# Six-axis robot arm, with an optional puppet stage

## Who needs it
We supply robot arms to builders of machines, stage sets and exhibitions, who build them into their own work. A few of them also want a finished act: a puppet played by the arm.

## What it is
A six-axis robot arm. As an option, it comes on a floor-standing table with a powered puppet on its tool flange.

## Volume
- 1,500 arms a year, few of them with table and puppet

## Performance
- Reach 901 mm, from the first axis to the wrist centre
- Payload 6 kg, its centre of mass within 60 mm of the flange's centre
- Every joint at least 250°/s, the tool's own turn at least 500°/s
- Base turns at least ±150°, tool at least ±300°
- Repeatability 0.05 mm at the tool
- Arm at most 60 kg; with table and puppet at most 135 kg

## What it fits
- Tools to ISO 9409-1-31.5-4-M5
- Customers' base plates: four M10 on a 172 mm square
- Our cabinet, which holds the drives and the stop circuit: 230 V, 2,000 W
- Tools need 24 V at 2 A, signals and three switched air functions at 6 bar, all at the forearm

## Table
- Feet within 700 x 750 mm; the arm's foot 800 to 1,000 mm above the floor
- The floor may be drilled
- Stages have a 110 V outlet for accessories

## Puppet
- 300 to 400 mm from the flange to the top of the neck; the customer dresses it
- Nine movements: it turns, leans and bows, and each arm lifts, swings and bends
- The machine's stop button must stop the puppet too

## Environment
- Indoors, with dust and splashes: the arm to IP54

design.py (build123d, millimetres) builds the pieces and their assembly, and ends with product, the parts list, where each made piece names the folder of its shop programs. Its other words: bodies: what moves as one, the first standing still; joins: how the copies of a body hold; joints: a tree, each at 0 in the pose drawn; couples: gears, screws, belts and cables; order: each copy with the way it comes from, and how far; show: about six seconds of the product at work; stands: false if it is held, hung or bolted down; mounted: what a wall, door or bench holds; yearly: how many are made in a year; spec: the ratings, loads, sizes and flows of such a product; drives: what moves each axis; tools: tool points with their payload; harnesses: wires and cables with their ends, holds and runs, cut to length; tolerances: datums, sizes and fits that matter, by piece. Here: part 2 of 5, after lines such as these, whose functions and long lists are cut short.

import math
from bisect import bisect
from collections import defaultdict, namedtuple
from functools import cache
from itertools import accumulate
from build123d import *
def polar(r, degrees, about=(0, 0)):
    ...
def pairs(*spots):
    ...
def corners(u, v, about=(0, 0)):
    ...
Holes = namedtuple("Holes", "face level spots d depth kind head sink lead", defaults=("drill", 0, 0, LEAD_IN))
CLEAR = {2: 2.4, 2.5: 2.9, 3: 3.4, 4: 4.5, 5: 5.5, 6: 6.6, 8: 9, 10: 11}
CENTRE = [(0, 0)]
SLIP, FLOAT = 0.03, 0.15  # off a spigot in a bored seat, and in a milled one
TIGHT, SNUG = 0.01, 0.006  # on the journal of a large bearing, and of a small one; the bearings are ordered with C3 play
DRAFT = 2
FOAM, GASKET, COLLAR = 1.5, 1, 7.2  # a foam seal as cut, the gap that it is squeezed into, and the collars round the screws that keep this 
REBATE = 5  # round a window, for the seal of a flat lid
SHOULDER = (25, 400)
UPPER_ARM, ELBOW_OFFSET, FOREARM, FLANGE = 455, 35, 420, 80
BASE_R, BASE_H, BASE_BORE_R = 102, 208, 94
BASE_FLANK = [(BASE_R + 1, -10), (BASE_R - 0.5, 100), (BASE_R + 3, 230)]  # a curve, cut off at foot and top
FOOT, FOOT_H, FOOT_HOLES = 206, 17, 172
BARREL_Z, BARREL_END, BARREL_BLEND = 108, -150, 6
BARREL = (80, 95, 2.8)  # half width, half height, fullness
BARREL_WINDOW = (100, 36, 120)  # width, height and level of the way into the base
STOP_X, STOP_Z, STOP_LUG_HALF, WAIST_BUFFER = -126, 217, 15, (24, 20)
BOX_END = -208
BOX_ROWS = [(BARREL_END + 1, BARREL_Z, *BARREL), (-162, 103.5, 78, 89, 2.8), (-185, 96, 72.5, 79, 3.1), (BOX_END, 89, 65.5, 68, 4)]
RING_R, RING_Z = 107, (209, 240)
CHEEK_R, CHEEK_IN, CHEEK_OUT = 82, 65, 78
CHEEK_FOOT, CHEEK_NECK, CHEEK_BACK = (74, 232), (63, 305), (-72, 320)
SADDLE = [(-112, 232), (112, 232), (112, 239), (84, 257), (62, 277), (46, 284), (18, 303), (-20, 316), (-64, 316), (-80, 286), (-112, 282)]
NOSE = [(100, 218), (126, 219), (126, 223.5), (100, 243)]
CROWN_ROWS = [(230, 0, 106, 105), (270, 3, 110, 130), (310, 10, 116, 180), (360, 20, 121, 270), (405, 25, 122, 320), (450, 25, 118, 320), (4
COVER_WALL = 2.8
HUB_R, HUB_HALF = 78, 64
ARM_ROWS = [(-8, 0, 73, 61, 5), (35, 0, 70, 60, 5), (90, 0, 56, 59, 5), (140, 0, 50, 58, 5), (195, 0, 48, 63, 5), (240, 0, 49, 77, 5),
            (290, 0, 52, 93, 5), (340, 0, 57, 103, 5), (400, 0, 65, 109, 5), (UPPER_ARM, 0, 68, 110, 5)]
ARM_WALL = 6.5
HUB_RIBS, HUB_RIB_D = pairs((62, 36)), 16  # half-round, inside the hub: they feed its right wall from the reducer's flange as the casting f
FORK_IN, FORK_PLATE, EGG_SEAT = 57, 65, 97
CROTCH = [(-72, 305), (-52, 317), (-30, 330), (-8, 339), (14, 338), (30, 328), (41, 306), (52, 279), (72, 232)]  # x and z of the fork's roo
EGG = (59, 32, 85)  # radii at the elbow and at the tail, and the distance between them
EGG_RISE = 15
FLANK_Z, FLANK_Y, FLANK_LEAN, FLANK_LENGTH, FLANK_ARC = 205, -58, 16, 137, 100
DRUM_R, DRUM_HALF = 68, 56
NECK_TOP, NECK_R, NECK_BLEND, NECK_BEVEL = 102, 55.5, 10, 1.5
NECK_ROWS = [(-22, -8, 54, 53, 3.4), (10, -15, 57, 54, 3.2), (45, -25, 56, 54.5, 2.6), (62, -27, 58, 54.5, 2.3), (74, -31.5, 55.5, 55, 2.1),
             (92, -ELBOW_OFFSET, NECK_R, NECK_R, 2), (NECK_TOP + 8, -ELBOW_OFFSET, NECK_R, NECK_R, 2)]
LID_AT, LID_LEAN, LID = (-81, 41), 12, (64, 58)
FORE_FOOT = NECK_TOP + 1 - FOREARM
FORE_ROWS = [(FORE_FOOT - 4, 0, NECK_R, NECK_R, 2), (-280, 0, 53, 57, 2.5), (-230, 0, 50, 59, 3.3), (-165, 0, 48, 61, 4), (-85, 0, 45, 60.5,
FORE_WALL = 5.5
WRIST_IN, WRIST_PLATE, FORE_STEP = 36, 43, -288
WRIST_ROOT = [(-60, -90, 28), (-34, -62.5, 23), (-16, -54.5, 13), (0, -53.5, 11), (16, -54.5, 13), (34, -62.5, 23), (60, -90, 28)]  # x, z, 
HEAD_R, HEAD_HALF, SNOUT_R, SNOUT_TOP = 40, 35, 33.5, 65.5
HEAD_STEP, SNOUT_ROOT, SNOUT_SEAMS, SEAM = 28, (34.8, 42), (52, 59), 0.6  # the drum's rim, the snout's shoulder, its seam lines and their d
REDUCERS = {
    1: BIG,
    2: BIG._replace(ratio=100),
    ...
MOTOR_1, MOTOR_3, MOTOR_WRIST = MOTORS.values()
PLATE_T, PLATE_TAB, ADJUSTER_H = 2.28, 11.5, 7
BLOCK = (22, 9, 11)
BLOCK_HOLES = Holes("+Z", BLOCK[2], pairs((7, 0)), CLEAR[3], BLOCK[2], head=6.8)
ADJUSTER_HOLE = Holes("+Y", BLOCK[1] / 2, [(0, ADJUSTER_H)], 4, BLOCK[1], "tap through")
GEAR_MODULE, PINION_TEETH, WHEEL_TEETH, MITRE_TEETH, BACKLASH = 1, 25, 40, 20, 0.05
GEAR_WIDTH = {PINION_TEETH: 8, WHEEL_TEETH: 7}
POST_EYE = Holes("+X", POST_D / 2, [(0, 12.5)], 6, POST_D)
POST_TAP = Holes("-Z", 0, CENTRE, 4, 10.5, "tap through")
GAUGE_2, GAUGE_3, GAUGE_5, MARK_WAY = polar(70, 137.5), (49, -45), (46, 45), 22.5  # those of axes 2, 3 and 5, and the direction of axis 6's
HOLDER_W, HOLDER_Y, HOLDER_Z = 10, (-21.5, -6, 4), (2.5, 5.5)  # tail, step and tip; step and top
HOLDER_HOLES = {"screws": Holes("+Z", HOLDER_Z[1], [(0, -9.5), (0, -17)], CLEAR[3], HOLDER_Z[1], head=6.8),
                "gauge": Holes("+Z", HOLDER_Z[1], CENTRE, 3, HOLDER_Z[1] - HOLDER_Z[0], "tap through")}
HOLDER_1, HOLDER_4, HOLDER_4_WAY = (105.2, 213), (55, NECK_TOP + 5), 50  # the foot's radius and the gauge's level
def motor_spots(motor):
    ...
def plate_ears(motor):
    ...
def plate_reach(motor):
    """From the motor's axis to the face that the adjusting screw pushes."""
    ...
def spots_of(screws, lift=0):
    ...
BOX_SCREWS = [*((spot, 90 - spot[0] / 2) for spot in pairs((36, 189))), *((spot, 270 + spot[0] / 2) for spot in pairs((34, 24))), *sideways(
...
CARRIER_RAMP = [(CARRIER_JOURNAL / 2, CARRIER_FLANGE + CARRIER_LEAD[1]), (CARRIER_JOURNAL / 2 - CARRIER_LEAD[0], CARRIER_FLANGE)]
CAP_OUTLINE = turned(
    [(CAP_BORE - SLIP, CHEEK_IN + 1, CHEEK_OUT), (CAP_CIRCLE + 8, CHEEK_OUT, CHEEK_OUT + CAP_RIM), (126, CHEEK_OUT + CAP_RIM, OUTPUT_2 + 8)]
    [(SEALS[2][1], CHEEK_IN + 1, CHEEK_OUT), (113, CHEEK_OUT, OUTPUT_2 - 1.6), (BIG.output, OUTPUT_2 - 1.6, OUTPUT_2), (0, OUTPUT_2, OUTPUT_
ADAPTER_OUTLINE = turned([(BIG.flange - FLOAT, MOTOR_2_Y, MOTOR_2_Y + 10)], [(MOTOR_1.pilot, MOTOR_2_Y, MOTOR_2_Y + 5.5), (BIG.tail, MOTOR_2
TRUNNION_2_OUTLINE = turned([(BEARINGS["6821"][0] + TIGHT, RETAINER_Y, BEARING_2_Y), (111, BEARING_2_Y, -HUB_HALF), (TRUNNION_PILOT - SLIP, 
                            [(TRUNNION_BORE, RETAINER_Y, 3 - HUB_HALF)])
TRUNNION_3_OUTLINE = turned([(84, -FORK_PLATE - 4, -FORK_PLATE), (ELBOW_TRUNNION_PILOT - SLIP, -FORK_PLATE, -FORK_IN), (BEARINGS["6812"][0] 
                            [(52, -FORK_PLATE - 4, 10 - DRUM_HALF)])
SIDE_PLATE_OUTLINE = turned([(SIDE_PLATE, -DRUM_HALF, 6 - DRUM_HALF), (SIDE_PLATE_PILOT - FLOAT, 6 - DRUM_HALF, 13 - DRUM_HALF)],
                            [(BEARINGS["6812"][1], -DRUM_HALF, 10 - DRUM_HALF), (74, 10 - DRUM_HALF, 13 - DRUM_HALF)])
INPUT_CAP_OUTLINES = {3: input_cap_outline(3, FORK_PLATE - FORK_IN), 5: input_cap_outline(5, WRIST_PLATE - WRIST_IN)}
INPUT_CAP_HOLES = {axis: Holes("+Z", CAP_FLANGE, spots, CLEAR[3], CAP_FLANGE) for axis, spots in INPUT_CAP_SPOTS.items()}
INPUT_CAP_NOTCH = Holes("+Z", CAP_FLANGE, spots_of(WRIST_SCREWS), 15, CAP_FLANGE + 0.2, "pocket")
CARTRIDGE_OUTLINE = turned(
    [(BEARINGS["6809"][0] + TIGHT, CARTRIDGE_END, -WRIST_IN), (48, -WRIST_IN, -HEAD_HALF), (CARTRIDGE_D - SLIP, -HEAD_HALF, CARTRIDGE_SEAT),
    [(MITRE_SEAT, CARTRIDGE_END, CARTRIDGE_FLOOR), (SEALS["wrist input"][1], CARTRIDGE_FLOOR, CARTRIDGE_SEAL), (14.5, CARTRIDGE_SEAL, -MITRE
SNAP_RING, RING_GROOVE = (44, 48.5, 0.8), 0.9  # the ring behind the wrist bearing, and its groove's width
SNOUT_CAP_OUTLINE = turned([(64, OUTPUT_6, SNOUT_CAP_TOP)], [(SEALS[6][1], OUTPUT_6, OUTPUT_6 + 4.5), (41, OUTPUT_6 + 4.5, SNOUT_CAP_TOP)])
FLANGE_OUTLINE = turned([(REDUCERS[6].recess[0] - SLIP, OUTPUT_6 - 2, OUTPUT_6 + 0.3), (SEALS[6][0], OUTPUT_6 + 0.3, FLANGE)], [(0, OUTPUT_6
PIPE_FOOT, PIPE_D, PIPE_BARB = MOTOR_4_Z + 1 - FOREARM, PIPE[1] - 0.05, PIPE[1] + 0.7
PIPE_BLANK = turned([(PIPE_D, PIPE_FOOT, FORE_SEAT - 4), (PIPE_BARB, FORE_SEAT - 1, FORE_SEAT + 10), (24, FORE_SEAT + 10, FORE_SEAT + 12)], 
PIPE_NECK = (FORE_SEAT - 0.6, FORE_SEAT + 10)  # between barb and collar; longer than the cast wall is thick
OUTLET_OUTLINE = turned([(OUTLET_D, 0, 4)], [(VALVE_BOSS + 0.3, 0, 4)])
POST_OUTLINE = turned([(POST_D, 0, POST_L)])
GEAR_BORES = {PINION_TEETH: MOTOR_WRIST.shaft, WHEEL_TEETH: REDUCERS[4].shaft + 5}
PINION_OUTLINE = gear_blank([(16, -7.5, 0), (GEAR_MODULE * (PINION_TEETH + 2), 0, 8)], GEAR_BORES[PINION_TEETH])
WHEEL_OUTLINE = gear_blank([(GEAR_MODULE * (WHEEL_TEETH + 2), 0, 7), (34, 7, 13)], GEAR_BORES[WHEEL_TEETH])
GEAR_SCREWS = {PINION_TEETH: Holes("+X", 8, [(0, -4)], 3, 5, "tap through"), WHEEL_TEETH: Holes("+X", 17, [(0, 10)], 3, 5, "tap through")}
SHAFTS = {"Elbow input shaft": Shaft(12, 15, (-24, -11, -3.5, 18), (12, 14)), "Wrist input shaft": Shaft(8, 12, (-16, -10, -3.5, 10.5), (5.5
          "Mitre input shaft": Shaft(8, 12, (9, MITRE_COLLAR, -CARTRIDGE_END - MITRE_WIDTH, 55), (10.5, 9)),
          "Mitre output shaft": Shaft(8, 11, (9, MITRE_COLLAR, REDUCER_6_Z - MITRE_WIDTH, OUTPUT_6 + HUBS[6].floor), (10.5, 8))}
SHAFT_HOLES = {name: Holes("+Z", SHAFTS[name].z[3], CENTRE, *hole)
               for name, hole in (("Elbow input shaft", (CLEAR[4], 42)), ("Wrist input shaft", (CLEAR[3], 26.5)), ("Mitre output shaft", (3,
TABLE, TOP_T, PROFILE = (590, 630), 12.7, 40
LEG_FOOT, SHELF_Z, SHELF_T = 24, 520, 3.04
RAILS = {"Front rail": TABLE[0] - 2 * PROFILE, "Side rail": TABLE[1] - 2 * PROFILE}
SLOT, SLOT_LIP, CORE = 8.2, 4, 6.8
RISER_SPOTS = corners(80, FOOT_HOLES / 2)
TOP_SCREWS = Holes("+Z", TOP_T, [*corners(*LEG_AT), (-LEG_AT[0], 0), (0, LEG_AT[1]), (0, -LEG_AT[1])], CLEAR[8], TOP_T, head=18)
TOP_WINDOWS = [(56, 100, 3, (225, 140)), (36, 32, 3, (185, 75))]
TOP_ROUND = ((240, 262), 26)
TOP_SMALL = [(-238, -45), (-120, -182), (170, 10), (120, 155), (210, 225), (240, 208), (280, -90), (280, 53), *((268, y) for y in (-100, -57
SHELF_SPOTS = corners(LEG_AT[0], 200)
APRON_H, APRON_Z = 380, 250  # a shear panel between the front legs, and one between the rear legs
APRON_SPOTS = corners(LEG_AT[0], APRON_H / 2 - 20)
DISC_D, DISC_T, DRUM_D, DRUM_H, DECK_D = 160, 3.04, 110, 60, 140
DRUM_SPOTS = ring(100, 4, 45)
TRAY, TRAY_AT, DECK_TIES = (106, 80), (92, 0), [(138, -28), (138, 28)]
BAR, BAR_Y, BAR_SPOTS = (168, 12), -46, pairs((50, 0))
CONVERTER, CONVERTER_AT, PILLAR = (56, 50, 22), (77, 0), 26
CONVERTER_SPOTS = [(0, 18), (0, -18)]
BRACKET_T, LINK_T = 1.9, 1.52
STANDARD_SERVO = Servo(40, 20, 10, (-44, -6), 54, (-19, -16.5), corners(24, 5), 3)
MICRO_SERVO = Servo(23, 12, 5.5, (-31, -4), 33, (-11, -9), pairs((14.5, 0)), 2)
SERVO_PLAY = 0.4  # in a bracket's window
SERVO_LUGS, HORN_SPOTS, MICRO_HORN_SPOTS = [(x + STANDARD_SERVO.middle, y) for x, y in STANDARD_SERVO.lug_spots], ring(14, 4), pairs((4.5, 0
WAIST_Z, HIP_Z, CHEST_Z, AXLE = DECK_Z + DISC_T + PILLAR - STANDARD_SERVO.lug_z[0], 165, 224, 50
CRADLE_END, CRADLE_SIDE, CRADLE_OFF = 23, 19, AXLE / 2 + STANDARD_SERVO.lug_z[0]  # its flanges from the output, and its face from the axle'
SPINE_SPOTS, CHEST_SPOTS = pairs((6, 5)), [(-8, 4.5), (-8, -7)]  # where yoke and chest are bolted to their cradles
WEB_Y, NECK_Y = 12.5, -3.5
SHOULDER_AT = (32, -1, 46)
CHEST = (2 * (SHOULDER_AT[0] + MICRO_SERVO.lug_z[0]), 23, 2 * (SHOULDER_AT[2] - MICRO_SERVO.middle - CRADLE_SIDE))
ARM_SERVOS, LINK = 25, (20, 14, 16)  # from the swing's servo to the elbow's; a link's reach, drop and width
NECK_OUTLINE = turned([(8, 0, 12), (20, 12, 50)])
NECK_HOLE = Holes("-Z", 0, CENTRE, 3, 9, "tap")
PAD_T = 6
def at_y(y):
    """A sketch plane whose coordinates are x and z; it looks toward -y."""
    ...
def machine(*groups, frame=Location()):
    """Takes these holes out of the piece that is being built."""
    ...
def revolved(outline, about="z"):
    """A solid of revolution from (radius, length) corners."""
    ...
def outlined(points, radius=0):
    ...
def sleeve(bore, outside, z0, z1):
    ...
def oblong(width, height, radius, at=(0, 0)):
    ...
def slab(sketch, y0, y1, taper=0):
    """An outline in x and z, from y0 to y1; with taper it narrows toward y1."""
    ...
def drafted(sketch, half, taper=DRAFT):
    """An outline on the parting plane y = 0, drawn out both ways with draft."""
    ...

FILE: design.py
def section(z, x, a, b, n):
    """Four arcs round (x, 0): a deep, b wide, n full (2 is an ellipse), leaning in from the parting by the draft."""
    lean = b * math.tan(math.radians(DRAFT))
    turns = [math.pi / 4 * (1 - math.cos(math.pi * k / 300)) for k in range(1, 300)]
    rises = [(math.cos(t) ** (2 / n), math.sin(t) ** (2 / n)) for t in turns]
    fine = [(a, 0), *(((a - lean * v) * u, b * v) for u, v in rises), (0, b)]
    run = [0, *accumulate(map(math.dist, fine, fine[1:]))]
    spots = [(bisect(run, s) - 1, s) for s in (run[-1] * k / 8 for k in range(1, 8))]
    points = [fine[0], *([p + (q - p) * (s - run[i]) / (run[i + 1] - run[i]) for p, q in zip(fine[i], fine[i + 1])] for i, s in spots), fine[-1]]
    return [Edge.make_spline([Vector(x + i * u, j * v, z) for u, v in points],
                             [Vector(-i * lean, j * b).normalized() * run[-1] / 8, Vector(-i, 0) * run[-1] / 8], parameters=list(range(9)), scale=False)
            for i, j in ((1, 1), (-1, 1), (-1, -1), (1, -1))]


def even(rows, count):
    """Rows at even steps, on curves that pass through the given ones and never overshoot them."""
    steps = [b[0] - a[0] for a, b in zip(rows, rows[1:])]
    rates = [[(v - u) / h for u, v in zip(a, b)] for a, b, h in zip(rows, rows[1:], steps)]
    slopes = [rates[0], *([2 * p * q / (p + q) if p * q > 0 else 0 for p, q in zip(a, b)] for a, b in zip(rates, rates[1:])), rates[-1]]
    out = []
    for i in range(count):
        s, k = i * sum(steps) / (count - 1), 0
        while k < len(steps) - 1 and s > steps[k]:
            s, k = s - steps[k], k + 1
        t, h = s / steps[k], steps[k]
        out.append([(1 + 2 * t) * (1 - t) ** 2 * a + t * (1 - t) ** 2 * h * p + t * t * (3 - 2 * t) * b + t * t * (t - 1) * h * q
                    for a, b, p, q in zip(rows[k], rows[k + 1], slopes[k], slopes[k + 1])])
    return out


def limb(rows, wall=0, barrel=False):
    """A smooth body along z through the rows, or the room inside its wall. barrel: the last section swings round y."""
    rows = even([(z, x, a - wall, b - wall, n) for z, x, a, b, n in rows], 2 * len(rows) - 1)
    solid = Solid.make_loft([Wire(section(*row)) for row in rows])
    if not barrel:
        return solid
    front, _, _, other = section(*rows[-1])
    ends = [Face.revolve(edge, 180, Axis((0, 0, rows[-1][0]), (0, -1, 0))) for edge in (front, other)]
    return Solid(Shell([*solid.faces().sort_by(Axis.Z)[:-1], *ends])).fix()


def notch(spot, toward, r, y0, y1, taper):
    """A round-ended bar from a screw out through the rim of a cover."""
    with BuildSketch() as sketch:
        with Locations(polar(12, toward, spot)):
            SlotCenterToCenter(24, 2 * r, rotation=toward)
    return slab(sketch.sketch, y0, y1, taper)


def shell_cover(outside, room, screws, face, seat, depth, scallop=4.4):
    """A cover over the face y = face. Its rim stands off for the seal; each screw (spot, direction) has a scalloped seat and a collar down to the face.
    A high seat stands on a slim boss."""
    way = math.copysign(1, depth)
    rim, high = face + way * GASKET, seat > 2 * COVER_WALL
    with BuildPart() as hollow:
        add(room)
        for spot, toward in screws:
            add(notch(spot, toward, scallop + 2.4, face + way * (seat - COVER_WALL if high else -2), face + depth, -DRAFT), mode=Mode.SUBTRACT)
            if high:
                add(notch(spot, toward, 4.4, face - 2 * way, face + way * seat, -1), mode=Mode.SUBTRACT)
    with BuildPart() as cover:
        add(outside)
        add(hollow.solids().sort_by(SortBy.VOLUME)[-1], mode=Mode.SUBTRACT)
        split(bisect_by=Plane((0, rim, 0), z_dir=(0, way, 0)))
        for (x, z), toward in screws:
            add(notch((x, z), toward, scallop, face + way * seat, face + depth, -DRAFT), mode=Mode.SUBTRACT)
            add(Pos(x, 0, z) * revolved([(0, face), (COLLAR / 2 - 0.1, face), (COLLAR / 2, rim), (0, rim)], "y"))
            if high:  # the long core pin has draft
                add(Pos(x, 0, z) * revolved([(0, face), (CLEAR[4] / 2 + 0.2, face), (CLEAR[4] / 2, face + way * seat), (0, face + way * seat)], "y"), mode=Mode.SUBTRACT)
        machine(Holes("+Y" if way > 0 else "-Y", face + way * seat, spots_of(screws), CLEAR[4], seat))
    return cover.part


# ---------------------------------------------------------------- the skin; "stock" is what the foundry leaves on machined faces

REARWARD = Plane((0, 0, 0), x_dir=(0, 0, 1), z_dir=(-1, 0, 0)).location
FLANK = Pos(0, FLANK_Y, FLANK_Z) * Rot(FLANK_LEAN, 0, 0)
LID_SEAT = Pos(LID_AT[0], 0, LID_AT[1]) * Rot(0, -LID_LEAN, 0)
NECK_SIDE = Pos(*ROLL_AT) * Rot(0, 0, HOLDER_4_WAY)


def barrel(x0, x1, wall=0):
    wide, high, full = BARREL
    return REARWARD * Solid.extrude(Face(Wire(section(-x0, BARREL_Z, high - wall, wide - wall, full))), (0, 0, x0 - x1))


def box_body(wall=0):
    """The rear box, drawn with its open side toward -y."""
    return Rot(0, 0, -90) * REARWARD * limb([(-x, z, high, wide, full) for x, z, wide, high, full in BOX_ROWS], wall)


def blended(first, second, radius):
    """Two bodies in one, with a fillet where they meet."""
    with BuildPart() as both:
        add(first)
        add(second)
        fillet(new_edges(first, second, combined=both.part), radius)
    return both.part


def base_outside(stock=0):
    with BuildPart() as drum:
        with BuildSketch(Plane.XZ):
            with BuildLine():
                low, _, high = BASE_FLANK
                Spline(*BASE_FLANK)
                Polyline(high, (0, high[1]), (0, low[1]), low)
            make_face()
        revolve()
    with BuildPart() as body:
        add(blended(drum.part, barrel(-30, BARREL_END - stock), BARREL_BLEND))
        split(bisect_by=Plane.XY.offset(0.5))
        split(bisect_by=Plane.XY.offset(BASE_H + stock), keep=Keep.BOTTOM)
    with BuildPart() as base:
        with BuildSketch(Plane.XY.offset(-stock)):
            half = FOOT / 2
            add(outlined([(half, -half), (half + 2.5, 0), (half, half), (-half, half), (-half - 2.5, 0), (-half, -half)], 17))
        extrude(amount=FOOT_H + 3 + stock)
        with BuildSketch(Plane.YZ):  # the foot's top falls away from the parting
            add(outlined([(-110, FOOT_H), (0, FOOT_H + 2.5), (110, FOOT_H), (110, 40), (-110, 40)]))
        extrude(amount=FOOT, both=True, mode=Mode.SUBTRACT)
        add(body.part)
        add(drafted(oblong(30, 40, 3, (STOP_X - 1, STOP_Z - 10)), STOP_LUG_HALF))
        add(slab(oblong(14, 18, 2, (0, BASE_H - 9.5)), BASE_R - 2, HOLDER_1[0] + stock, DRAFT))
        split(bisect_by=Plane.XY.offset(STOP_Z + stock), keep=Keep.BOTTOM)
    return base.part


def cheek_outline(inset=0):
    r = CHEEK_R - inset
    foot, neck, back = (CHEEK_FOOT[0] - inset, CHEEK_FOOT[1]), (CHEEK_NECK[0] - inset, CHEEK_NECK[1]), (CHEEK_BACK[0] + inset, CHEEK_BACK[1])
    with BuildSketch() as sketch:
        with BuildLine():
            Spline(foot, neck, polar(r, -35, SHOULDER), tangents=[(-0.1, 1), polar(1, 55)])
            ThreePointArc(polar(r, -35, SHOULDER), polar(r, 70, SHOULDER), polar(r, 166, SHOULDER))
            Spline(polar(r, 166, SHOULDER), back, (-foot[0], foot[1]), tangents=[polar(1, 256), (0, -1)])
            Line((-foot[0], foot[1]), foot)
        make_face()
    return sketch.sketch


def column_outside(stock=0):
    with BuildPart() as column:
        add(slab(outlined(SADDLE, 3), -CHEEK_IN - 4, CHEEK_IN + 4))
        for side in (1, -1):
            for y in (CHEEK_IN, CHEEK_OUT + stock):
                with BuildSketch(at_y(side * y)):
                    add(cheek_outline((y - CHEEK_OUT) * math.tan(math.radians(DRAFT))))
            loft()
        with BuildSketch(Plane.YZ):  # the ring, whose top falls away under the covers
            half = [(RING_R + 5, RING_Z[0] - stock), (RING_R + 5, RING_Z[1] - 0.8), (CHEEK_IN + 2, RING_Z[1])]
            add(outlined(half + [(-y, z) for y, z in half[::-1]]))
        extrude(amount=RING_R + 5, both=True)
        add(revolved([(0, 200), (RING_R, 200), (RING_R, 305), (150, 330), (150, 500), (0, 500)]), mode=Mode.INTERSECT)
        add(drafted(outlined(NOSE, 2), 7))
    return column.part


def shoulder_body(wall=0):
    """The left shoulder cover as one solid, or the room in it."""
    rim = CHEEK_OUT - bool(wall)
    with BuildPart() as crown:
        for z, x, y, r in CROWN_ROWS:
            with BuildSketch(Plane.XY.offset(z)):
                with BuildLine():
                    edge = y - r + math.sqrt((r - wall) ** 2 - 92 ** 2)
                    ThreePointArc((x - 92, edge), (x, y - wall), (x + 92, edge))
                    Polyline((x + 92, edge), (x + 92, 30), (x - 92, 30), (x - 92, edge))
                make_face()
        loft()
    with BuildPart() as body:
        for y, inset in ((rim, 0), (94, 2.2), (109, 8), (124, 18)):
            with BuildSketch(at_y(y)):
                add(cheek_outline(inset + wall))
        loft()
        add(crown.part, mode=Mode.INTERSECT)
        split(bisect_by=Plane((0, CHEEK_OUT, RING_Z[1] + 0.6 + wall), z_dir=(0, -math.sin(math.radians(DRAFT)), 1)))
        top = body.faces().sort_by(SortBy.AREA)[-2:].sort_by(Axis.Y)[-1]
        fillet([e for e in top.edges() if e.center().Z > RING_Z[1] + 15], 9 - wall)
    return body.part


def fork_gap(half, root, top):
    """The room between two cheeks: a round-bottomed slot that follows the ridge of the root."""
    with BuildPart() as gap:
        for x, z, round_by in even(root, 15):
            with BuildSketch(Plane.YZ.offset(x)):
                with BuildLine():
                    Bezier((-half, z + round_by), (-half, z - round_by / 3), (half, z - round_by / 3), (half, z + round_by))
                    Polyline((half, z + round_by), (half, top), (-half, top), (-half, z + round_by))
                make_face()
        loft()
    return gap.part


def egg_outline(inset=0, size=1):
    big, small, apart = size * EGG[0] - inset, size * EGG[1] - inset, size * EGG[2]
    with BuildSketch() as sketch:
        with BuildLine():
            ThreePointArc((big, 0), (0, big), (-big, 0))
            ThreePointArc(polar(small, 215, (0, -apart)), (0, -apart - small), polar(small, -35, (0, -apart)))
            TangentArc((big, 0), polar(small, -35, (0, -apart)), tangent=(0, -1))
            TangentArc((-big, 0), polar(small, 215, (0, -apart)), tangent=(0, -1))
        make_face()
    return sketch.sketch


def flank_outline(start, end):
    with BuildSketch() as sketch:
        with BuildLine():
            x, z = polar(FLANK_ARC, -45, (0, start + FLANK_ARC))
            ThreePointArc((-x, z), (0, start), (x, z))
            Polyline((x, z), (x, end), (-x, end), (-x, z))
        make_face()
    return sketch.sketch


@cache
def arm_body(wall=0):
    return limb(ARM_ROWS, wall, barrel=True)


def hub_outline(r, half, draft, bevel, stock):
    side = [(r - draft, half - 2), (r - draft - bevel, half), *[(r - draft - bevel - 0.1, half + stock)] * bool(stock), (0, half + stock)]
    return [*((x, -y) for x, y in side[::-1]), (r, 0), *side]


def arm_outside(stock=0):
    with BuildPart() as arm:
        add(arm_body())
        add(slab(oblong(200, 400, 1, (0, 370)), FORK_PLATE + stock, 130), mode=Mode.SUBTRACT)
        add(slab(oblong(200, 400, 1, (0, 370)), -EGG_SEAT - stock, -130), mode=Mode.SUBTRACT)
        add(FLANK * slab(flank_outline(0, 200), 0, -40), mode=Mode.SUBTRACT)  # the cable cover's seat stays as cast
        add(Pos(0, 0, UPPER_ARM) * slab(egg_outline(-0.5), 7 - EGG_SEAT, -EGG_SEAT - stock, DRAFT))  # the elbow cover's seat
        add(revolved(hub_outline(HUB_R, HUB_HALF, 2, 2, stock), "y"))
    return arm.part


def arm_gap(stock=0):
    with BuildPart() as gap:
        add(fork_gap(FORK_IN + 0.5, [(x, z, 36) for x, z in CROTCH], 560))
        with Locations((0, 0, UPPER_ARM)):  # the pad that reducer 3 bears on
            add(revolved(sleeve(0, REDUCERS[3].tail, FORK_IN - stock, FORK_PLATE), "y"), mode=Mode.SUBTRACT)
        flatten_stop_seats("Upper arm")
    return gap.part


def egg_body(wall=0):
    with BuildPart() as dome:
        for k in range(8):
            size = 1.12 - 0.15 * k
            with BuildSketch(at_y(wall - EGG_RISE * (1 - (size / 1.11) ** 2.6))):
                add(Pos(0, -25 * (1 - size)) * egg_outline(size=size))
        loft()
        add(slab(egg_outline(wall), wall, -2 * EGG_RISE, 2 * DRAFT), mode=Mode.INTERSECT)
    return dome.part


def neck_bevel(z, toward):
    """The ring that is taken off each link's edge at the seam of axis 4; toward: the way to the other link."""
    r = NECK_R - NECK_BEVEL
    return revolved([(r + 5, z - 5 * toward), (r, z), (r, z + 10 * toward), (r + 5, z + 10 * toward)])


def elbow_outside(stock=0):
    half = DRUM_HALF + stock
    with BuildPart() as elbow:
        add(blended(revolved([(0, -2 * DRUM_HALF), (DRUM_R - 3, -2 * DRUM_HALF), (DRUM_R, 0), (DRUM_R - 3, 2 * DRUM_HALF), (0, 2 * DRUM_HALF)], "y"), limb(NECK_ROWS), NECK_BLEND))
        add(slab(oblong(300, 300, 1), -half, half), mode=Mode.INTERSECT)
        split(bisect_by=Plane.XY.offset(NECK_TOP + stock), keep=Keep.BOTTOM)
        add(Pos(*ROLL_AT) * neck_bevel(NECK_TOP, 1), mode=Mode.SUBTRACT)
        add(LID_SEAT * drafted(oblong(24, LID[1] + 2, 1, (9, 0)), LID[0] / 2))
        if not stock:
            add(LID_SEAT * slab(oblong(10, 100, 1, (-5, 0)), -50, 50), mode=Mode.SUBTRACT)
    return elbow.part


@cache
def fore_body(wall=0):
    return limb(FORE_ROWS, wall, barrel=True)


def fore_outside(stock=0):
    with BuildPart() as forearm:
        add(fore_body())
        split(bisect_by=Plane.XY.offset(FORE_FOOT - stock))
        add(neck_bevel(FORE_FOOT, -1), mode=Mode.SUBTRACT)
        for side in (1, -1):
            add(slab(oblong(200, 400, 1, (0, FORE_STEP + stock + 200)), side * (WRIST_PLATE + stock), side * 80), mode=Mode.SUBTRACT)
        add(Rot(0, -GAUGE_5[1], 0) * slab(oblong(22, 10, 4.5, (GAUGE_5[0] - 6, 0)), WRIST_IN - 3, WRIST_PLATE + stock, DRAFT))  # the gauge's lug
    return forearm.part


def fore_gap(stock=0):
    with BuildPart() as gap:
        add(fork_gap(WRIST_IN + 0.5, WRIST_ROOT, 70))
        add(revolved(sleeve(0, 70, WRIST_IN - stock, WRIST_PLATE), "y"), mode=Mode.SUBTRACT)  # the pad that reducer 5 bears on
        flatten_stop_seats("Forearm")
    return gap.part


def head_outside(stock=0):
    root, shoulder = SNOUT_ROOT
    seams = [corner for z in SNOUT_SEAMS for corner in ((SNOUT_R, z - SEAM), (SNOUT_R - SEAM, z), (SNOUT_R, z + SEAM))]
    with BuildPart() as head:
        add(revolved(hub_outline(HEAD_R, HEAD_HALF, 1, 1.5, stock), "y"))
        add(revolved([(0, -HEAD_STEP), (HEAD_R, -HEAD_STEP), (HEAD_R + 0.8, 0), (HEAD_R, HEAD_STEP), (0, HEAD_STEP)], "y"))
        add(revolved([(0, 8), (root, 8), (root, shoulder), (SNOUT_R, shoulder + 1), *seams, (SNOUT_R, SNOUT_TOP + stock), (0, SNOUT_TOP + stock)]))
    return head.part


# ---------------------------------------------------------------- the rooms in the castings

# End stops of axes 2, 3 and 5, met within 1.5 degrees past the range: buffer (diameter, height), its seat, and the seat's lean
STOPS = {"Column": [((20, 12), (-50, y, 316), 0) for y in (18, -18)],
         "Upper arm": [((16, 4), (-34.8, 0, 324.5), -29), ((16, 4), (44, 0, 301.4), 66)],
         "Forearm": [((16, 4), (side * 22.8, 0, -58), side * 29) for side in (1, -1)]}
STOP_RAIL, STOP_RAIL_SEAT = (20, 104, 8), Pos(73, 0, 267) * Rot(0, 42.3, 0)  # the forward stop of axis 2 lies across the saddle
STOP_RAIL_TAPS = Holes("+Z", 0, [(0, 40), (0, -40)], 4, 10, "tap through")
STOP_TAP, STOP_STUD = Holes("+Z", 0, CENTRE, 5, 10, "tap through"), 6


def stop_seats(piece):
    return [Pos(*at) * Rot(0, lean, 0) for _, at, lean in STOPS[piece]]


def flatten_stop_seats(piece):
    """Leaves a flat seat for each buffer in the fork's gap that is being built."""
    for ((d, _), *_), seat in zip(STOPS[piece], stop_seats(piece)):
        for z, mode in ((4, Mode.ADD), (-4, Mode.SUBTRACT)):
            add(seat * revolved([(0, 0), (d / 2 + 1.5, 0), (d / 2 + 3, z), (0, z)]), mode=mode)


def tap_stops(piece):
    for seat in stop_seats(piece):
        machine(STOP_TAP, frame=seat)


def rod(spot, d, y0, y1):
    return Pos(spot[0], 0, spot[1]) * revolved(sleeve(0, d, y0, y1), "y")

def base_inside(stock=2):
    with BuildPart() as rear:
        add(barrel(-70, BARREL_END - 6, 7))
        add(revolved(sleeve(0, 2 * BASE_R + 1, 0, BASE_H)), mode=Mode.SUBTRACT)
        add([Rot(0, 0, 90) * notch(spot, toward, 7, 60, 170, 0) for spot, toward in BOX_SCREWS], mode=Mode.SUBTRACT)
        add([Rot(0, 0, 90) * rod(spot, 9, 80, stock - BOARD_X) for name in ("board screws", "earth") for spot in BASE_HOLES[name].spots], mode=Mode.SUBTRACT)
        add(Pos(STOP_X, 0) * revolved(sleeve(0, 22, STOP_Z - 30, STOP_Z)), mode=Mode.SUBTRACT)
    with BuildPart() as room:
        add(revolved([(0, -6), (88, -6), (88, FLOOR_SEAT - 2), (70, FLOOR_SEAT - 2), (70, BASE_FLOOR), (BASE_BORE_R - 4, BASE_FLOOR),
                      (BASE_BORE_R, BASE_FLOOR + 4), (BASE_BORE_R, 180), (91, 185), (91, BASE_H + 6), (0, BASE_H + 6)]))
        add(Rot(0, 0, 90) * slab(oblong(*BARREL_WINDOW[:2], 12, (0, BARREL_WINDOW[2])), 60, 110))
        add(rear.solids().sort_by(SortBy.VOLUME)[-1])
    return room.part


def column_inside():
    with BuildPart() as room:
        add(slab(outlined(COLUMN_ROOM, 3), -CHEEK_IN, CHEEK_IN))
        add(revolved(sleeve(0, 2 * RING_R - 16, 200, 320)), mode=Mode.INTERSECT)
        add(revolved(sleeve(0, CARRIER_TUBE - 6, RING_Z[0] - 6, 230)))
        add(slab(oblong(*COLUMN_WINDOW), -CHEEK_OUT - 6, CHEEK_OUT + 6))
    return room.part


def arm_inside():
    with BuildPart() as room:
        add(arm_body(ARM_WALL))
        add(fork_gap(FORK_PLATE + 2, [(0.9 * x, z - 8, 44) for x, z in CROTCH], 560), mode=Mode.SUBTRACT)
        add(slab(oblong(200, 400, 1, (0, 370)), FORK_IN, 130), mode=Mode.SUBTRACT)
        add(slab(oblong(200, 400, 1, (0, 370)), 8 - EGG_SEAT, -130), mode=Mode.SUBTRACT)
        add(FLANK * slab(flank_outline(-7, 212), 7, -40), mode=Mode.SUBTRACT)  # an even wall behind the cable cover's seat and round its curved end
        add(rod((0, 0), 2 * HUB_R - 2, MOTOR_2_Y - 16, 80), mode=Mode.SUBTRACT)
        add(revolved([(0, -70), (42, -70), (42, 8 - HUB_HALF), (67, 8 - HUB_HALF), (70, 11 - HUB_HALF), (70, MOTOR_2_Y - 16), (54, MOTOR_2_Y - 16),
                      (54, MOTOR_2_Y + 2), (67, MOTOR_2_Y + 2), (67, 70), (0, 70)], "y"))
        add([rod(spot, HUB_RIB_D, -HUB_HALF, MOTOR_2_Y) for spot in HUB_RIBS], mode=Mode.SUBTRACT)
        add(slab(oblong(64, 68, 9, (0, MOTOR_3_Z - 2)), -28, FORK_PLATE + 6))
        add(Pos(0, 0, UPPER_ARM) * slab(egg_outline(12), -80, -EGG_SEAT - 6))
        add(FLANK * slab(oblong(48, 88, 12, (0, 72)), 12, -6))
        add(rod(ELBOW_AT, ELBOW_TRUNNION_PILOT - 4, -75, -50))
    return room.part


def elbow_inside(stock=0):
    with BuildPart() as room:
        add(rod((0, 0), 2 * DRUM_R - 14, -60, 60))
        add(limb(NECK_ROWS, 7))
        add(slab(oblong(240, 200, 1, (0, MOTOR_4_Z + 0.5 - 100)), 14 - DRUM_HALF, DRUM_HALF - 14), mode=Mode.INTERSECT)
        add(rod((0, 0), 2 * DRUM_R - 12, OUTPUT_3 - 8, 60), mode=Mode.SUBTRACT)
        add(Pos(*MOTOR_4_AT) * revolved(sleeve(0, 50, MOTOR_4_Z - stock, 70)), mode=Mode.SUBTRACT)
        add(rod((0, 0), SIDE_PLATE_PILOT - 4, -DRUM_HALF - 6, -30))
        add(LID_SEAT * Rot(0, 0, 90) * slab(oblong(*LID_WINDOW), -16, 8))
    return room.part


def fore_inside():
    with BuildPart() as room:
        add(fore_body(FORE_WALL))
        add(slab(outlined([(-60, FORE_SEAT + 10), (60, FORE_SEAT + 10), *((x, z - 10) for x, z, _ in WRIST_ROOT[::-1])]), -WRIST_IN, WRIST_IN), mode=Mode.INTERSECT)
        add(slab(oblong(30, 56, 1, (VALVE_PAD - 15, VALVE_Z)), -27, 27), mode=Mode.SUBTRACT)
        add(slab(oblong(30, SOCKET_PLATE[1] + 8, 1, (SOCKET_PAD - 15, WRIST_SOCKET_Z)), -WRIST_PLATE, WRIST_PLATE), mode=Mode.SUBTRACT)
        add([slab(oblong(*window), -WRIST_PLATE - 6, WRIST_PLATE + 6) for window in FORE_WINDOWS])
        add(slab(oblong(60, 14, 1, (0, FORE_HOLES["block 6"].spots[0][1])), -WRIST_IN, -60), mode=Mode.SUBTRACT)  # a bridge for the tension block
    return room.part


def cable_slot(z0, z1):
    with BuildPart() as slot:
        with BuildSketch(Plane.XY.offset(z0)):
            SlotCenterPoint(tuple((a + b) / 2 for a, b in zip(*CABLE_SLOT)), CABLE_SLOT[0], CABLE_SLOT_W)
        extrude(amount=z1 - z0)
    return slot.part


# ---------------------------------------------------------------- castings

def make_base():
    with BuildPart() as base:
        add(base_outside())
        add(base_inside(0), mode=Mode.SUBTRACT)
        machine(*BASE_HOLES.values())
    return base.part


def make_column():
    with BuildPart() as column:
        add(column_outside())
        add(column_inside(), mode=Mode.SUBTRACT)
        add(cable_slot(RING_Z[0], 224), mode=Mode.SUBTRACT)
        machine(*COLUMN_HOLES.values())
        tap_stops("Column")
        machine(STOP_RAIL_TAPS, frame=STOP_RAIL_SEAT)
    return column.part


def make_upper_arm():
    with BuildPart() as arm:
        add(arm_outside())
        add(arm_gap(), mode=Mode.SUBTRACT)
        add(arm_inside(), mode=Mode.SUBTRACT)
        machine(*ARM_HOLES.values())
        tap_stops("Upper arm")
        machine(FLANK_HOLES, frame=FLANK)
    return arm.part


def make_elbow_housing():
    with BuildPart() as elbow:
        add(elbow_outside())
        add(elbow_inside(), mode=Mode.SUBTRACT)
        machine(*ELBOW_HOLES.values())
        machine(HOLDER_4_SEAT, HOLDER_4_TAPS, frame=NECK_SIDE)
        machine(LID_HOLES, frame=LID_SEAT)
        add(LID_SEAT * Rot(0, 0, 90) * slab(round_window(LID_WINDOW, REBATE), -GASKET, 1), mode=Mode.SUBTRACT)
    return elbow.part


def make_forearm():
    with BuildPart() as forearm:
        add(fore_outside())
        add(fore_gap(), mode=Mode.SUBTRACT)
        add(fore_inside(), mode=Mode.SUBTRACT)
        machine(*FORE_HOLES.values())
        add(slab(oblong(20, SOCKET_PLATE[1] + 1, 0.1, (OUTLET_SEAT - 10, WRIST_SOCKET_Z)), -60, 60), mode=Mode.SUBTRACT)
        level, (first, second), width = NUMBER_FIELD
        with BuildSketch(Plane.YZ.offset(level)):
            SlotCenterPoint(tuple((a + b) / 2 for a, b in zip(first, second)), first, width)
        extrude(amount=-5, mode=Mode.SUBTRACT)
        machine(NOTCH_4, frame=Rot(0, 0, HOLDER_4_WAY))
        tap_stops("Forearm")
    return forearm.part


def make_wrist_head():
    with BuildPart() as head:
        add(head_outside())
        machine(*HEAD_HOLES.values())
    return head.part


def make_motor_carrier():
    with BuildPart() as carrier:
        add(revolved(CARRIER_OUTLINE))
        add([revolved(CARRIER_WAIST), revolved(sleeve(CARRIER_UNDER, 190, CARRIER_FLANGE - 4, CARRIER_FLANGE))], mode=Mode.SUBTRACT)
        add(revolved([*CARRIER_RAMP, (95, CARRIER_FLANGE), (95, CARRIER_RAMP[0][1])]), mode=Mode.SUBTRACT)
        add(cable_slot(CARRIER_FLANGE - 8, RING_Z[0]), mode=Mode.SUBTRACT)
        machine(*CARRIER_HOLES.values())
    return carrier.part


PANEL_TAPS = Holes("+Y", -BOX_END, PANEL_SPOTS, 4, 5, "tap through")


def round_window(window, margin):
    width, height, radius, at = window
    return oblong(width + 2 * margin, height + 2 * margin, radius + margin, at)


def rear_box_casting():
    room = box_body(5) & slab(oblong(300, 500, 1), 100, -BOX_END - 5)
    with BuildPart() as box:
        add(shell_cover(box_body(), room, BOX_SCREWS, -BARREL_END, BOX_HOLES.depth, 60))
        with Locations((0, GASKET - BARREL_END, box.part.bounding_box().min.Z)):
            Box(*BOX_GATE, 3, align=(Align.CENTER, Align.MIN, Align.MIN))
        add(slab(oblong(*PANEL_WINDOW), -BOX_END - 5, -BOX_END, DRAFT), mode=Mode.SUBTRACT)
        add(slab(round_window(PANEL_WINDOW, REBATE), -BOX_END, -BOX_END - GASKET, DRAFT), mode=Mode.SUBTRACT)
    return box.part


def make_rear_box():
    with BuildPart() as box:
        add(rear_box_casting())
        machine(PANEL_TAPS, BOX_HOLES)
    return box.part


# ---------------------------------------------------------------- covers, cut from the skin, and their foam seals

@cache
def make_left_shoulder_cover():
    return shell_cover(shoulder_body(), shoulder_body(COVER_WALL), SHOULDER_SCREWS, CHEEK_OUT, SHOULDER_SEAT, 46, 6.5)


def make_right_shoulder_cover():
    with BuildPart() as cover:
        add(make_left_shoulder_cover())
        mirror(about=Plane.XZ, mode=Mode.REPLACE)
    return cover.part


def belt_cover_body(wall=0):
    z, r = BELT_COVER_SCOOP
    with BuildPart() as body:
        add(arm_body(wall))
        add(slab(flank_outline(BELT_COVER_TAIL + wall, 560), FORK_PLATE - wall / 4, 125, DRAFT), mode=Mode.INTERSECT)
        floor = FORK_PLATE + 4 - 2 * wall
        add(Pos(0, 0, z) * revolved([(0, floor), (r + wall, floor), (r + wall + 2, 125), (0, 125)], "y"), mode=Mode.SUBTRACT)
    return body.part


@cache
def make_belt_cover():
    return shell_cover(belt_cover_body(), belt_cover_body(COVER_WALL), BELT_COVER_SCREWS, FORK_PLATE, 3, 48)


@cache
def make_elbow_cover():
    return shell_cover(egg_body(), egg_body(COVER_WALL), EGG_SCREWS, 0, 3, -20)


@cache
def make_cable_cover():
    outside, room = [(FLANK.inverse() * arm_body(wall)) & slab(flank_outline(0.6 + wall, FLANK_LENGTH - wall), wall / 4, -30, DRAFT) for wall in (0, COVER_WALL)]
    return shell_cover(outside, room, FLANK_SCREWS, 0, 3, -20, 7)


def fork_shell():
    return [fore_body(wall) & slab(oblong(200, 400, 5, (0, FORE_STEP + 200.6 + wall)), WRIST_PLATE - wall / 4, 70, DRAFT) for wall in (0, 2.5)]


@cache
def make_fork_cover():
    outside, room = fork_shell()
    seam = slab(oblong(200, 0.8, 0.1, (0, FORK_COVER_SEAM)), WRIST_PLATE + GASKET + 3, 70) - fore_body(0.4)
    return shell_cover(outside - seam, room, FORK_SCREWS, WRIST_PLATE, FORK_SEAT, 22)


@cache
def make_left_fork_cover():
    outside, room = fork_shell()
    (inner, outer), (d, z) = WRIST_RING, FORK_DIMPLE
    marks = [revolved([(inner / 2 + 1, 50), (outer / 2 - 1, 50), (outer / 2, 62), (inner / 2, 62)], "y"), Pos(0, 0, z) * revolved([(0, 50), (d / 2 - 1, 50), (d / 2, 62), (0, 62)], "y")]
    return shell_cover(outside - [mark - fore_body(RELIEF) for mark in marks], room, LEFT_FORK_SCREWS, WRIST_PLATE, FORK_SEAT, 22)


def rim_of(cover, side=1):
    """The flat face of a cover that presses on its seal."""
    return cover.faces().filter_by(Plane.XZ).group_by(Axis.Y, tol_digits=2)[::side][1].sort_by(SortBy.AREA)[-1]


def seal_for(cover, side=1):
    """Foam cut to the cover's rim. It lies on the casting, drawn unsqueezed: a third of it is pressed in."""
    with BuildPart() as seal:
        extrude(Pos(0, -side * GASKET) * rim_of(cover, side), amount=FOAM, dir=(0, side, 0))
    return seal.part


def window_seal(window):
    with BuildPart() as seal:
        with BuildSketch(Plane.XY.offset(-GASKET)):
            add(round_window(window, REBATE - 0.4))
            add(round_window(window, 0.4), mode=Mode.SUBTRACT)
        extrude(amount=FOAM)
    return seal.part


def make_panel_seal():
    return window_seal(PANEL_WINDOW)


def make_elbow_lid_seal():
    return window_seal(LID_WINDOW)


def make_shoulder_cover_seal():
    return seal_for(make_left_shoulder_cover())


def make_elbow_cover_seal():
    return seal_for(make_elbow_cover(), -1)


def make_cable_cover_seal():
    return seal_for(make_cable_cover(), -1)


def make_belt_cover_seal():
    return seal_for(make_belt_cover())


def make_fork_cover_seal():
    return seal_for(make_fork_cover())


def make_left_fork_cover_seal():
    return seal_for(make_left_fork_cover())


def make_rear_box_seal():
    return seal_for(rear_box_casting())


# ---------------------------------------------------------------- turned pieces

def turned_piece(outline, about, *holes):
    with BuildPart() as piece:
        add(revolved(outline, about))
        machine(*holes)
    return piece.part


def grooved(outline, piece):
    """The outline with the O-ring's groove in its spigot."""
    (d, z), (wide, deep) = O_RINGS[piece], GROOVE
    k = next(k for k, corner in enumerate(outline) if 0 < d / 2 - corner[0] < FLOAT and corner[1] > z)
    r, floor = outline[k][0], d / 2 - deep
    return [*outline[:k], (r, z - wide / 2), (floor, z - wide / 2), (floor, z + wide / 2), (r, z + wide / 2), *outline[k:]]


def make_floor_flange():
    return turned_piece(grooved(FLOOR_OUTLINE, "Floor flange"), "z", *FLOOR_HOLES.values())


def make_output_cap():
    return turned_piece(grooved(CAP_OUTLINE, "Output cap"), "y", *CAP_HOLES.values(), CAP_NOTCHES)


def make_motor_adapter():
    return turned_piece(ADAPTER_OUTLINE, "y", *ADAPTER_HOLES.values())


def make_shoulder_trunnion():
    return turned_piece(TRUNNION_2_OUTLINE, "y", TRUNNION_2_HOLES)


def make_elbow_trunnion():
    return turned_piece(TRUNNION_3_OUTLINE, "y", TRUNNION_3_HOLES)


def make_bearing_plate():
    return turned_piece(grooved(SIDE_PLATE_OUTLINE, "Bearing plate"), "y", SIDE_PLATE_HOLES, NOTCH_3)


def make_elbow_input_cap():
    return turned_piece(grooved(INPUT_CAP_OUTLINES[3], "Elbow input cap"), "z", INPUT_CAP_HOLES[3])


def make_wrist_input_cap():
    return turned_piece(grooved(INPUT_CAP_OUTLINES[5], "Wrist input cap"), "z", INPUT_CAP_HOLES[5], INPUT_CAP_NOTCH)


def make_mitre_cartridge():
    with BuildPart() as cartridge:
        add(turned_piece(grooved(CARTRIDGE_OUTLINE, "Mitre cartridge"), "y", CARTRIDGE_HOLES))
        add(revolved(sleeve(SNAP_RING[0], 50, -WRIST_PLATE - RING_GROOVE, -WRIST_PLATE), "y"), mode=Mode.SUBTRACT)
    return cartridge.part


def make_snout_cap():
    return turned_piece(SNOUT_CAP_OUTLINE, "z", SNOUT_CAP_HOLES, SNOUT_CAP_MARK)


def make_tool_flange():
    return turned_piece(FLANGE_OUTLINE, "z", *FLANGE_HOLES.values())


def make_cable_pipe():
    with BuildPart() as pipe:
        add(revolved(PIPE_BLANK))
        add(revolved(sleeve(PIPE_D, 30, *PIPE_NECK)), mode=Mode.SUBTRACT)
    return pipe.part


def make_air_outlet_plate():
    return turned_piece(OUTLET_OUTLINE, "z", OUTLET_HOLES)


def make_tie_post():
    return turned_piece(POST_OUTLINE, "z", POST_EYE, POST_TAP)


def make_gauge_holder():
    (tail, step, tip), (under, top) = HOLDER_Y, HOLDER_Z
    with BuildPart() as holder:
        with BuildSketch(Plane.YZ):
            add(outlined([(tail, 0), (step, 0), (step, under), (tip, under), (tip, top), (tail, top)]))
        extrude(amount=HOLDER_W / 2, both=True)
        machine(*HOLDER_HOLES.values())
    return holder.part


def make_neck_peg():
    return turned_piece(NECK_OUTLINE, "z", NECK_HOLE)


def make_tension_block():
    with BuildPart() as piece:
        Box(*BLOCK, align=(Align.CENTER, Align.CENTER, Align.MIN))
        machine(BLOCK_HOLES, ADJUSTER_HOLE)
    return piece.part


def shaft_outline(s):
    return turned([(s.d + SNUG, *s.z[:2]), (s.collar, *s.z[1:3]), (s.d + SNUG, *s.z[2:])])


def flatten(d, z0, z1):
    """Takes the flat off a shaft that is being built."""
    with Locations((flat_at(d) + 2, 0, (z0 + z1) / 2)):
        Box(4, d, abs(z1 - z0), mode=Mode.SUBTRACT)


def shaft(name):
    s = SHAFTS[name]
    with BuildPart() as piece:
        add(revolved(shaft_outline(s)))
        flatten(s.d, s.z[0], s.z[0] + s.flats[0])
        flatten(s.d, s.z[3] - s.flats[1], s.z[3])
        if name in SHAFT_HOLES:
            machine(SHAFT_HOLES[name])
    return piece.part


def make_elbow_input_shaft():
    return shaft("Elbow input shaft")


def make_wrist_input_shaft():
    return shaft("Wrist input shaft")


def make_mitre_input_shaft():
    return shaft("Mitre input shaft")


def make_mitre_output_shaft():
    return shaft("Mitre output shaft")


def tooth_gap(teeth, module, backlash):
    """The gap between two involute teeth of 20 degrees, about +x."""
    pitch = module * teeth / 2
    base, root = pitch * math.cos(math.radians(20)), pitch - 1.25 * module

    def flank(r, side):
        roll = [math.tan(a) - a for a in (math.acos(min(base / r, 1)), math.radians(20))]
        return polar(r, side * math.degrees(math.pi / (2 * teeth) + backlash / (2 * pitch) + roll[0] - roll[1]))

    radii = [root + module * k / 2 for k in range(6)]
    with BuildSketch() as gap:
        with BuildLine():
            for side in (1, -1):
                Spline(*(flank(r, side) for r in radii))
            for r in (radii[0], radii[-1]):
                Line(flank(r, 1), flank(r, -1))
        make_face()
    return gap.sketch


def spur_gear(outline, teeth):
    with BuildPart() as gear:
        add(revolved(outline))
        with BuildSketch():
            gap = tooth_gap(teeth, GEAR_MODULE, BACKLASH)
            with PolarLocations(0, teeth, 180 / teeth):
                add(gap)
        extrude(amount=GEAR_WIDTH[teeth], mode=Mode.SUBTRACT)
        add(keyed(GEAR_BORES[teeth], -20, 20), mode=Mode.SUBTRACT)
        machine(GEAR_SCREWS[teeth])
    return gear.part

def make_roll_pinion():
    return spur_gear(PINION_OUTLINE, PINION_TEETH)


def make_roll_wheel():
    return spur_gear(WHEEL_OUTLINE, WHEEL_TEETH)


# ---------------------------------------------------------------- sheet pieces: a face on z = 0, with flanges bent up from it

# A flange stands at "at" along the base's "way" (degrees), measured to its outer face. Its outline is drawn across and up from the underside.
Flange = namedtuple("Flange", "way at width height round holes servo", defaults=(None,))
Sheet = namedtuple("Sheet", "thickness base flanges", defaults=((),))


def pierce(spots, d):
    with Locations(*spots):
        Circle(d / 2, mode=Mode.SUBTRACT)


def flange_outline(flange, start):
    with BuildSketch() as sketch:
        with Locations((0, start)):
            Rectangle(flange.width, flange.height - start, align=(Align.CENTER, Align.MIN))
        fillet(sketch.vertices().group_by(Axis.Y)[-1], flange.round)
        for spots, d in flange.holes:
            pierce(spots, d)
        if flange.servo:
            servo_window(*flange.servo)
    return sketch.sketch


def folded(sheet):
    """Every bend has an inner radius of one thickness."""
    t = sheet.thickness
    with BuildPart() as piece:
        extrude(sheet.base, amount=t, dir=(0, 0, 1))
        for flange in sheet.flanges:
            turn = Rot(0, 0, flange.way)
            with BuildSketch(Plane(turn * Plane.YZ.offset(flange.at - t).location)):
                add(flange_outline(flange, 2 * t))
            extrude(amount=t)
            bend = Solid.revolve(Face.make_rect(t, flange.width).moved(Pos(1.5 * t, 0)), 90, Axis.Y)
            add(turn * Pos(flange.at - 2 * t, 0, 2 * t) * bend)
    return piece.part


def motor_plate_sheet(motor):
    half, tab = motor.side / 2 + 4, plate_reach(motor) - 2 * PLATE_T
    with BuildSketch() as base:
        RectangleRounded(2 * half + 2, 2 * half, 3)
        with Locations(*plate_ears(motor)):
            RectangleRounded(10, 16, 3)
            SlotCenterToCenter(4, CLEAR[4], rotation=90, mode=Mode.SUBTRACT)
        Rectangle(14, tab, align=(Align.CENTER, Align.MIN))
        pierce(CENTRE, motor.pilot + 0.3)
        pierce(motor_spots(motor), CLEAR[motor.thread])
    return Sheet(PLATE_T, base.sketch, [Flange(90, plate_reach(motor), 14, PLATE_TAB, 1, [])])


def retainer_sheet():
    with BuildSketch() as base:
        Circle(56)
        pierce(CENTRE, TRUNNION_BORE)
        pierce(TRUNNION_SPOTS, CLEAR[4])
    return Sheet(RETAINER_T, base.sketch)


def shifted(spots, by):
    return [(x + by[0], y + by[1]) for x, y in spots]


def panel_sheet():
    with BuildSketch() as base:
        add(oblong(*PANEL, 20, (0, PANEL_Z)))
        add(oblong(56, 40, 3, MOTOR_SOCKET), mode=Mode.SUBTRACT)
        add(oblong(19, 19, 2, DATA_SOCKET), mode=Mode.SUBTRACT)
        pierce([*PANEL_SPOTS, EARTH_STUD, *shifted(MOTOR_SOCKET_SPOTS, MOTOR_SOCKET)], CLEAR[4])
        pierce(shifted(DATA_SOCKET_SPOTS, DATA_SOCKET), CLEAR[3])
        pierce([USER_SOCKET, AIR_INLET], 12.3)
    return Sheet(PANEL_T, base.sketch)


def lid_sheet():
    with BuildSketch() as base:
        RectangleRounded(*LID, 5)
        pierce(LID_HOLES.spots, CLEAR[4])
    return Sheet(PANEL_T, base.sketch)


def top_sheet():
    with BuildSketch() as base:
        RectangleRounded(*TABLE, 5)
        for window in TOP_WINDOWS:
            add(oblong(*window), mode=Mode.SUBTRACT)
        pierce([TOP_ROUND[0]], TOP_ROUND[1])
    return Sheet(TOP_T, base.sketch)


TOP_HOLES = {"frame screws": TOP_SCREWS, "riser bolts": Holes("+Z", TOP_T, RISER_SPOTS, CLEAR[10], TOP_T), "fixture threads": Holes("+Z", TOP_T, TOP_SMALL, 6, TOP_T, "tap through")}


def shelf_sheet():
    with BuildSketch() as base:
        RectangleRounded(TABLE[0], RAILS["Side rail"] - 4, 4)
        pierce(SHELF_SPOTS, CLEAR[8])
    return Sheet(SHELF_T, base.sketch)


def apron_sheet():
    with BuildSketch() as base:
        RectangleRounded(TABLE[0] - 6, APRON_H, 4)
        pierce(APRON_SPOTS, CLEAR[8])
    return Sheet(SHELF_T, base.sketch)


def socket_plate_sheet():
    with BuildSketch() as base:
        RectangleRounded(*SOCKET_PLATE, 3)
        pierce(SOCKET_PLATE_SPOTS, CLEAR[3])
        pierce([(SOCKET_Y, 0)], 12.5)
        pierce([(SPARE_Y, 0)], CLEAR[8])
    return Sheet(PANEL_T, base.sketch)


def disc_sheet():
    with BuildSketch() as base:
        Circle(DISC_D / 2)
        pierce(FLANGE_HOLES["tool screws"].spots[::2], CLEAR[5])
        pierce(DRUM_SPOTS + shifted(BAR_SPOTS, (0, BAR_Y)), CLEAR[4])
    return Sheet(DISC_T, base.sketch)


def bar_sheet():
    with BuildSketch() as base:
        RectangleRounded(*BAR[:2], 2)
        pierce(BAR_SPOTS + pairs((78, 0), (64, 0), (30, 0), (10, 0)), CLEAR[4])
    return Sheet(DISC_T, base.sketch)


def deck_sheet():
    with BuildSketch() as base:
        Circle(DECK_D / 2)
        add(oblong(*TRAY, 3, TRAY_AT))
        pierce(DRUM_SPOTS, CLEAR[4])
        pierce([(-x, y) for x, y in SERVO_LUGS] + board_spots(SERVO_BOARD, CONVERTER_AT) + shifted(CONVERTER_SPOTS, CONVERTER_AT), CLEAR[3])
        pierce([(x, y + side) for x, y in DECK_TIES for side in (5.5, -5.5)], 5)
    return Sheet(DISC_T, base.sketch)


def yoke_sheet(height, width, spots, *spare):
    """A U whose legs take the horn and the idler of a servo."""
    half = AXLE / 2 + BRACKET_T
    with BuildSketch() as base:
        Rectangle(2 * half - 4 * BRACKET_T, width)
        pierce(spots, CLEAR[3])
    eye = [(shifted(HORN_SPOTS, (0, height)), CLEAR[3]), ([(0, height)], 6), *spare]
    return Sheet(BRACKET_T, base.sketch, [Flange(way, half, width, height + width / 2, width / 2 - 0.5, eye) for way in (0, 180)])


def hip_sheet():
    return yoke_sheet(HIP_Z - WAIST_Z, 26, HORN_SPOTS, ([(0, 33)], 8), (pairs((8, 28)), CLEAR[3]))


def spine_sheet():
    return yoke_sheet(CHEST_Z - HIP_Z - CRADLE_END, 22, SPINE_SPOTS)


def servo_window(s, at=(0, 0)):
    """Cuts the window for a servo's case, and the holes for its lugs, out of the sketch that is being drawn."""
    add(oblong(s.length + SERVO_PLAY, s.width + SERVO_PLAY, 1, at), mode=Mode.SUBTRACT)
    pierce(shifted(s.lug_spots, at), CLEAR[s.screw])


def cradle_sheet():
    """A frame round a body servo. The spine stands on the flange at its end, the chest on the one at its side."""
    s, bend = STANDARD_SERVO, 2 * BRACKET_T
    end = s.middle + CRADLE_END
    with BuildSketch() as base:
        Rectangle(2 * (end - bend), 2 * (CRADLE_SIDE - bend))
        fillet(base.vertices().group_by(Axis.X)[-1], 3)
        servo_window(s)
    return Sheet(BRACKET_T, base.sketch, [Flange(180, end, 22, 17, 3, [(shifted(SPINE_SPOTS, (0, CRADLE_OFF)), CLEAR[3])]),
                                          Flange(270, CRADLE_SIDE, 44, 20, 3, [(pairs(*((y - s.middle, CRADLE_OFF - x) for x, y in CHEST_SPOTS)), CLEAR[3])])])


def chest_sheet():
    """A tray behind the shoulder servos, which hang in its sides; its y runs up the puppet. A driver reaches the neck's screw through the foot."""
    wide, deep, high = CHEST
    across, along, neck = wide - 4 * LINK_T - 1, high - 4 * LINK_T - 1, [(0, WEB_Y - NECK_Y)]
    with BuildSketch() as base:
        Rectangle(across + 1, along + 1)
    return Sheet(LINK_T, base.sketch, [
        *(Flange(way, wide / 2, along, deep, 3, [], (MICRO_SERVO, (0, WEB_Y - SHOULDER_AT[1]))) for way in (0, 180)),
        Flange(270, high / 2, across, deep, 3, [(pairs(*((x, WEB_Y - y) for x, y in CHEST_SPOTS)), CLEAR[3]), (neck, 6)]), Flange(90, high / 2, across, deep, 3, [(neck, CLEAR[3])])])


def link_sheet():
    """An angle: its base sits on one horn, and its flange takes the shoulder's horn or the hand's rod."""
    reach, drop, wide = LINK
    with BuildSketch() as base:
        with Locations((reach - 2 * LINK_T, 0)):
            Rectangle(reach - 2 * LINK_T + 6, wide, align=(Align.MAX, Align.CENTER))
        fillet(base.vertices().group_by(Axis.X)[0], 3)
        pierce([(y, x) for x, y in MICRO_HORN_SPOTS], CLEAR[2])
    return Sheet(LINK_T, base.sketch, [Flange(0, reach, wide, drop + 5, 3, [(shifted(MICRO_HORN_SPOTS, (0, drop)), CLEAR[2]), ([(0, drop)], CLEAR[3])])])


def arm_plate_sheet():
    """Two servos hang in it side by side."""
    with BuildSketch() as base:
        RectangleRounded(MICRO_SERVO.lug_length + 3, ARM_SERVOS + MICRO_SERVO.width + 7, 5)
        for side in (1, -1):
            servo_window(MICRO_SERVO, (0, side * ARM_SERVOS / 2))
    return Sheet(LINK_T, base.sketch)


def make_elbow_motor_plate():
    return folded(motor_plate_sheet(MOTOR_3))


def make_wrist_motor_plate():
    return folded(motor_plate_sheet(MOTOR_WRIST))


def make_bearing_retainer():
    return folded(retainer_sheet())


def make_connector_panel():
    with BuildPart() as panel:
        add(folded(panel_sheet()))
        machine(RELIEF_TAP)
    return panel.part


def make_elbow_lid():
    return folded(lid_sheet())


def make_table_top():
    with BuildPart() as top:
        add(folded(top_sheet()))
        machine(*TOP_HOLES.values())
    return top.part


def make_shelf():
    return folded(shelf_sheet())


def make_apron():
    return folded(apron_sheet())


def make_socket_plate():
    return folded(socket_plate_sheet())


def make_puppet_disc():
    return folded(disc_sheet())


def make_puppet_bar():
    return folded(bar_sheet())


def make_puppet_deck():
    return folded(deck_sheet())


def make_hip_yoke():
    return folded(hip_sheet())


def make_spine_yoke():
    return folded(spine_sheet())


def make_servo_cradle():
    return folded(cradle_sheet())


def make_chest_bracket():
    return folded(chest_sheet())


def make_arm_link():
    return folded(link_sheet())


def make_arm_plate():
    return folded(arm_plate_sheet())


def make_coil_liner():
    with BuildPart() as liner:
        with BuildSketch():
            for r, mode in ((LINER_R, Mode.ADD), (LINER_R - LINER_T, Mode.SUBTRACT)):
                SlotCenterToCenter(LINER_FLAT, 2 * r, rotation=90, mode=mode)
            with Locations((LINER_R, 0)):
                Rectangle(4 * LINER_T, LINER_GAP, mode=Mode.SUBTRACT)
        extrude(amount=LINER_H)
    return liner.part


def pad_sheet():
    return Sheet(PAD_T, oblong(50, 124, 8))


def make_strip_pad():
    return folded(pad_sheet())


def circuit_board(size):
    with BuildPart() as board:
        with BuildSketch():
            Rectangle(*size)
            pierce(board_spots(size), 3.2)
        extrude(amount=BOARD_T)
    return board.part


def make_resolver_board():
    return circuit_board(RESOLVER_BOARD)


def make_interface_board():
    return circuit_board(INTERFACE_BOARD)


def make_servo_board():
    return circuit_board(SERVO_BOARD)


# ---------------------------------------------------------------- sawn pieces and the hand

def profile_section(open_sides):
    """40 square, slot 8; on the closed sides the slot is a hollow behind a smooth face."""
    half = PROFILE / 2
    with BuildSketch() as profile:
        RectangleRounded(PROFILE, PROFILE, 3)
        pierce(CENTRE, CORE)
        pierce(corners(15, 15), 5)
        for side in range(0, 360, 90):
            add(Rot(0, 0, side) * outlined([(half - SLOT_LIP, -10), (half - SLOT_LIP, 10), (12.5, 10), (7.5, 4.5), (7.5, -4.5), (12.5, -10)], 0.8), mode=Mode.SUBTRACT)
            if side in open_sides:
                with Locations(polar(half - 2, side)):
                    Rectangle(6, SLOT, rotation=side, mode=Mode.SUBTRACT)
    return profile.sketch
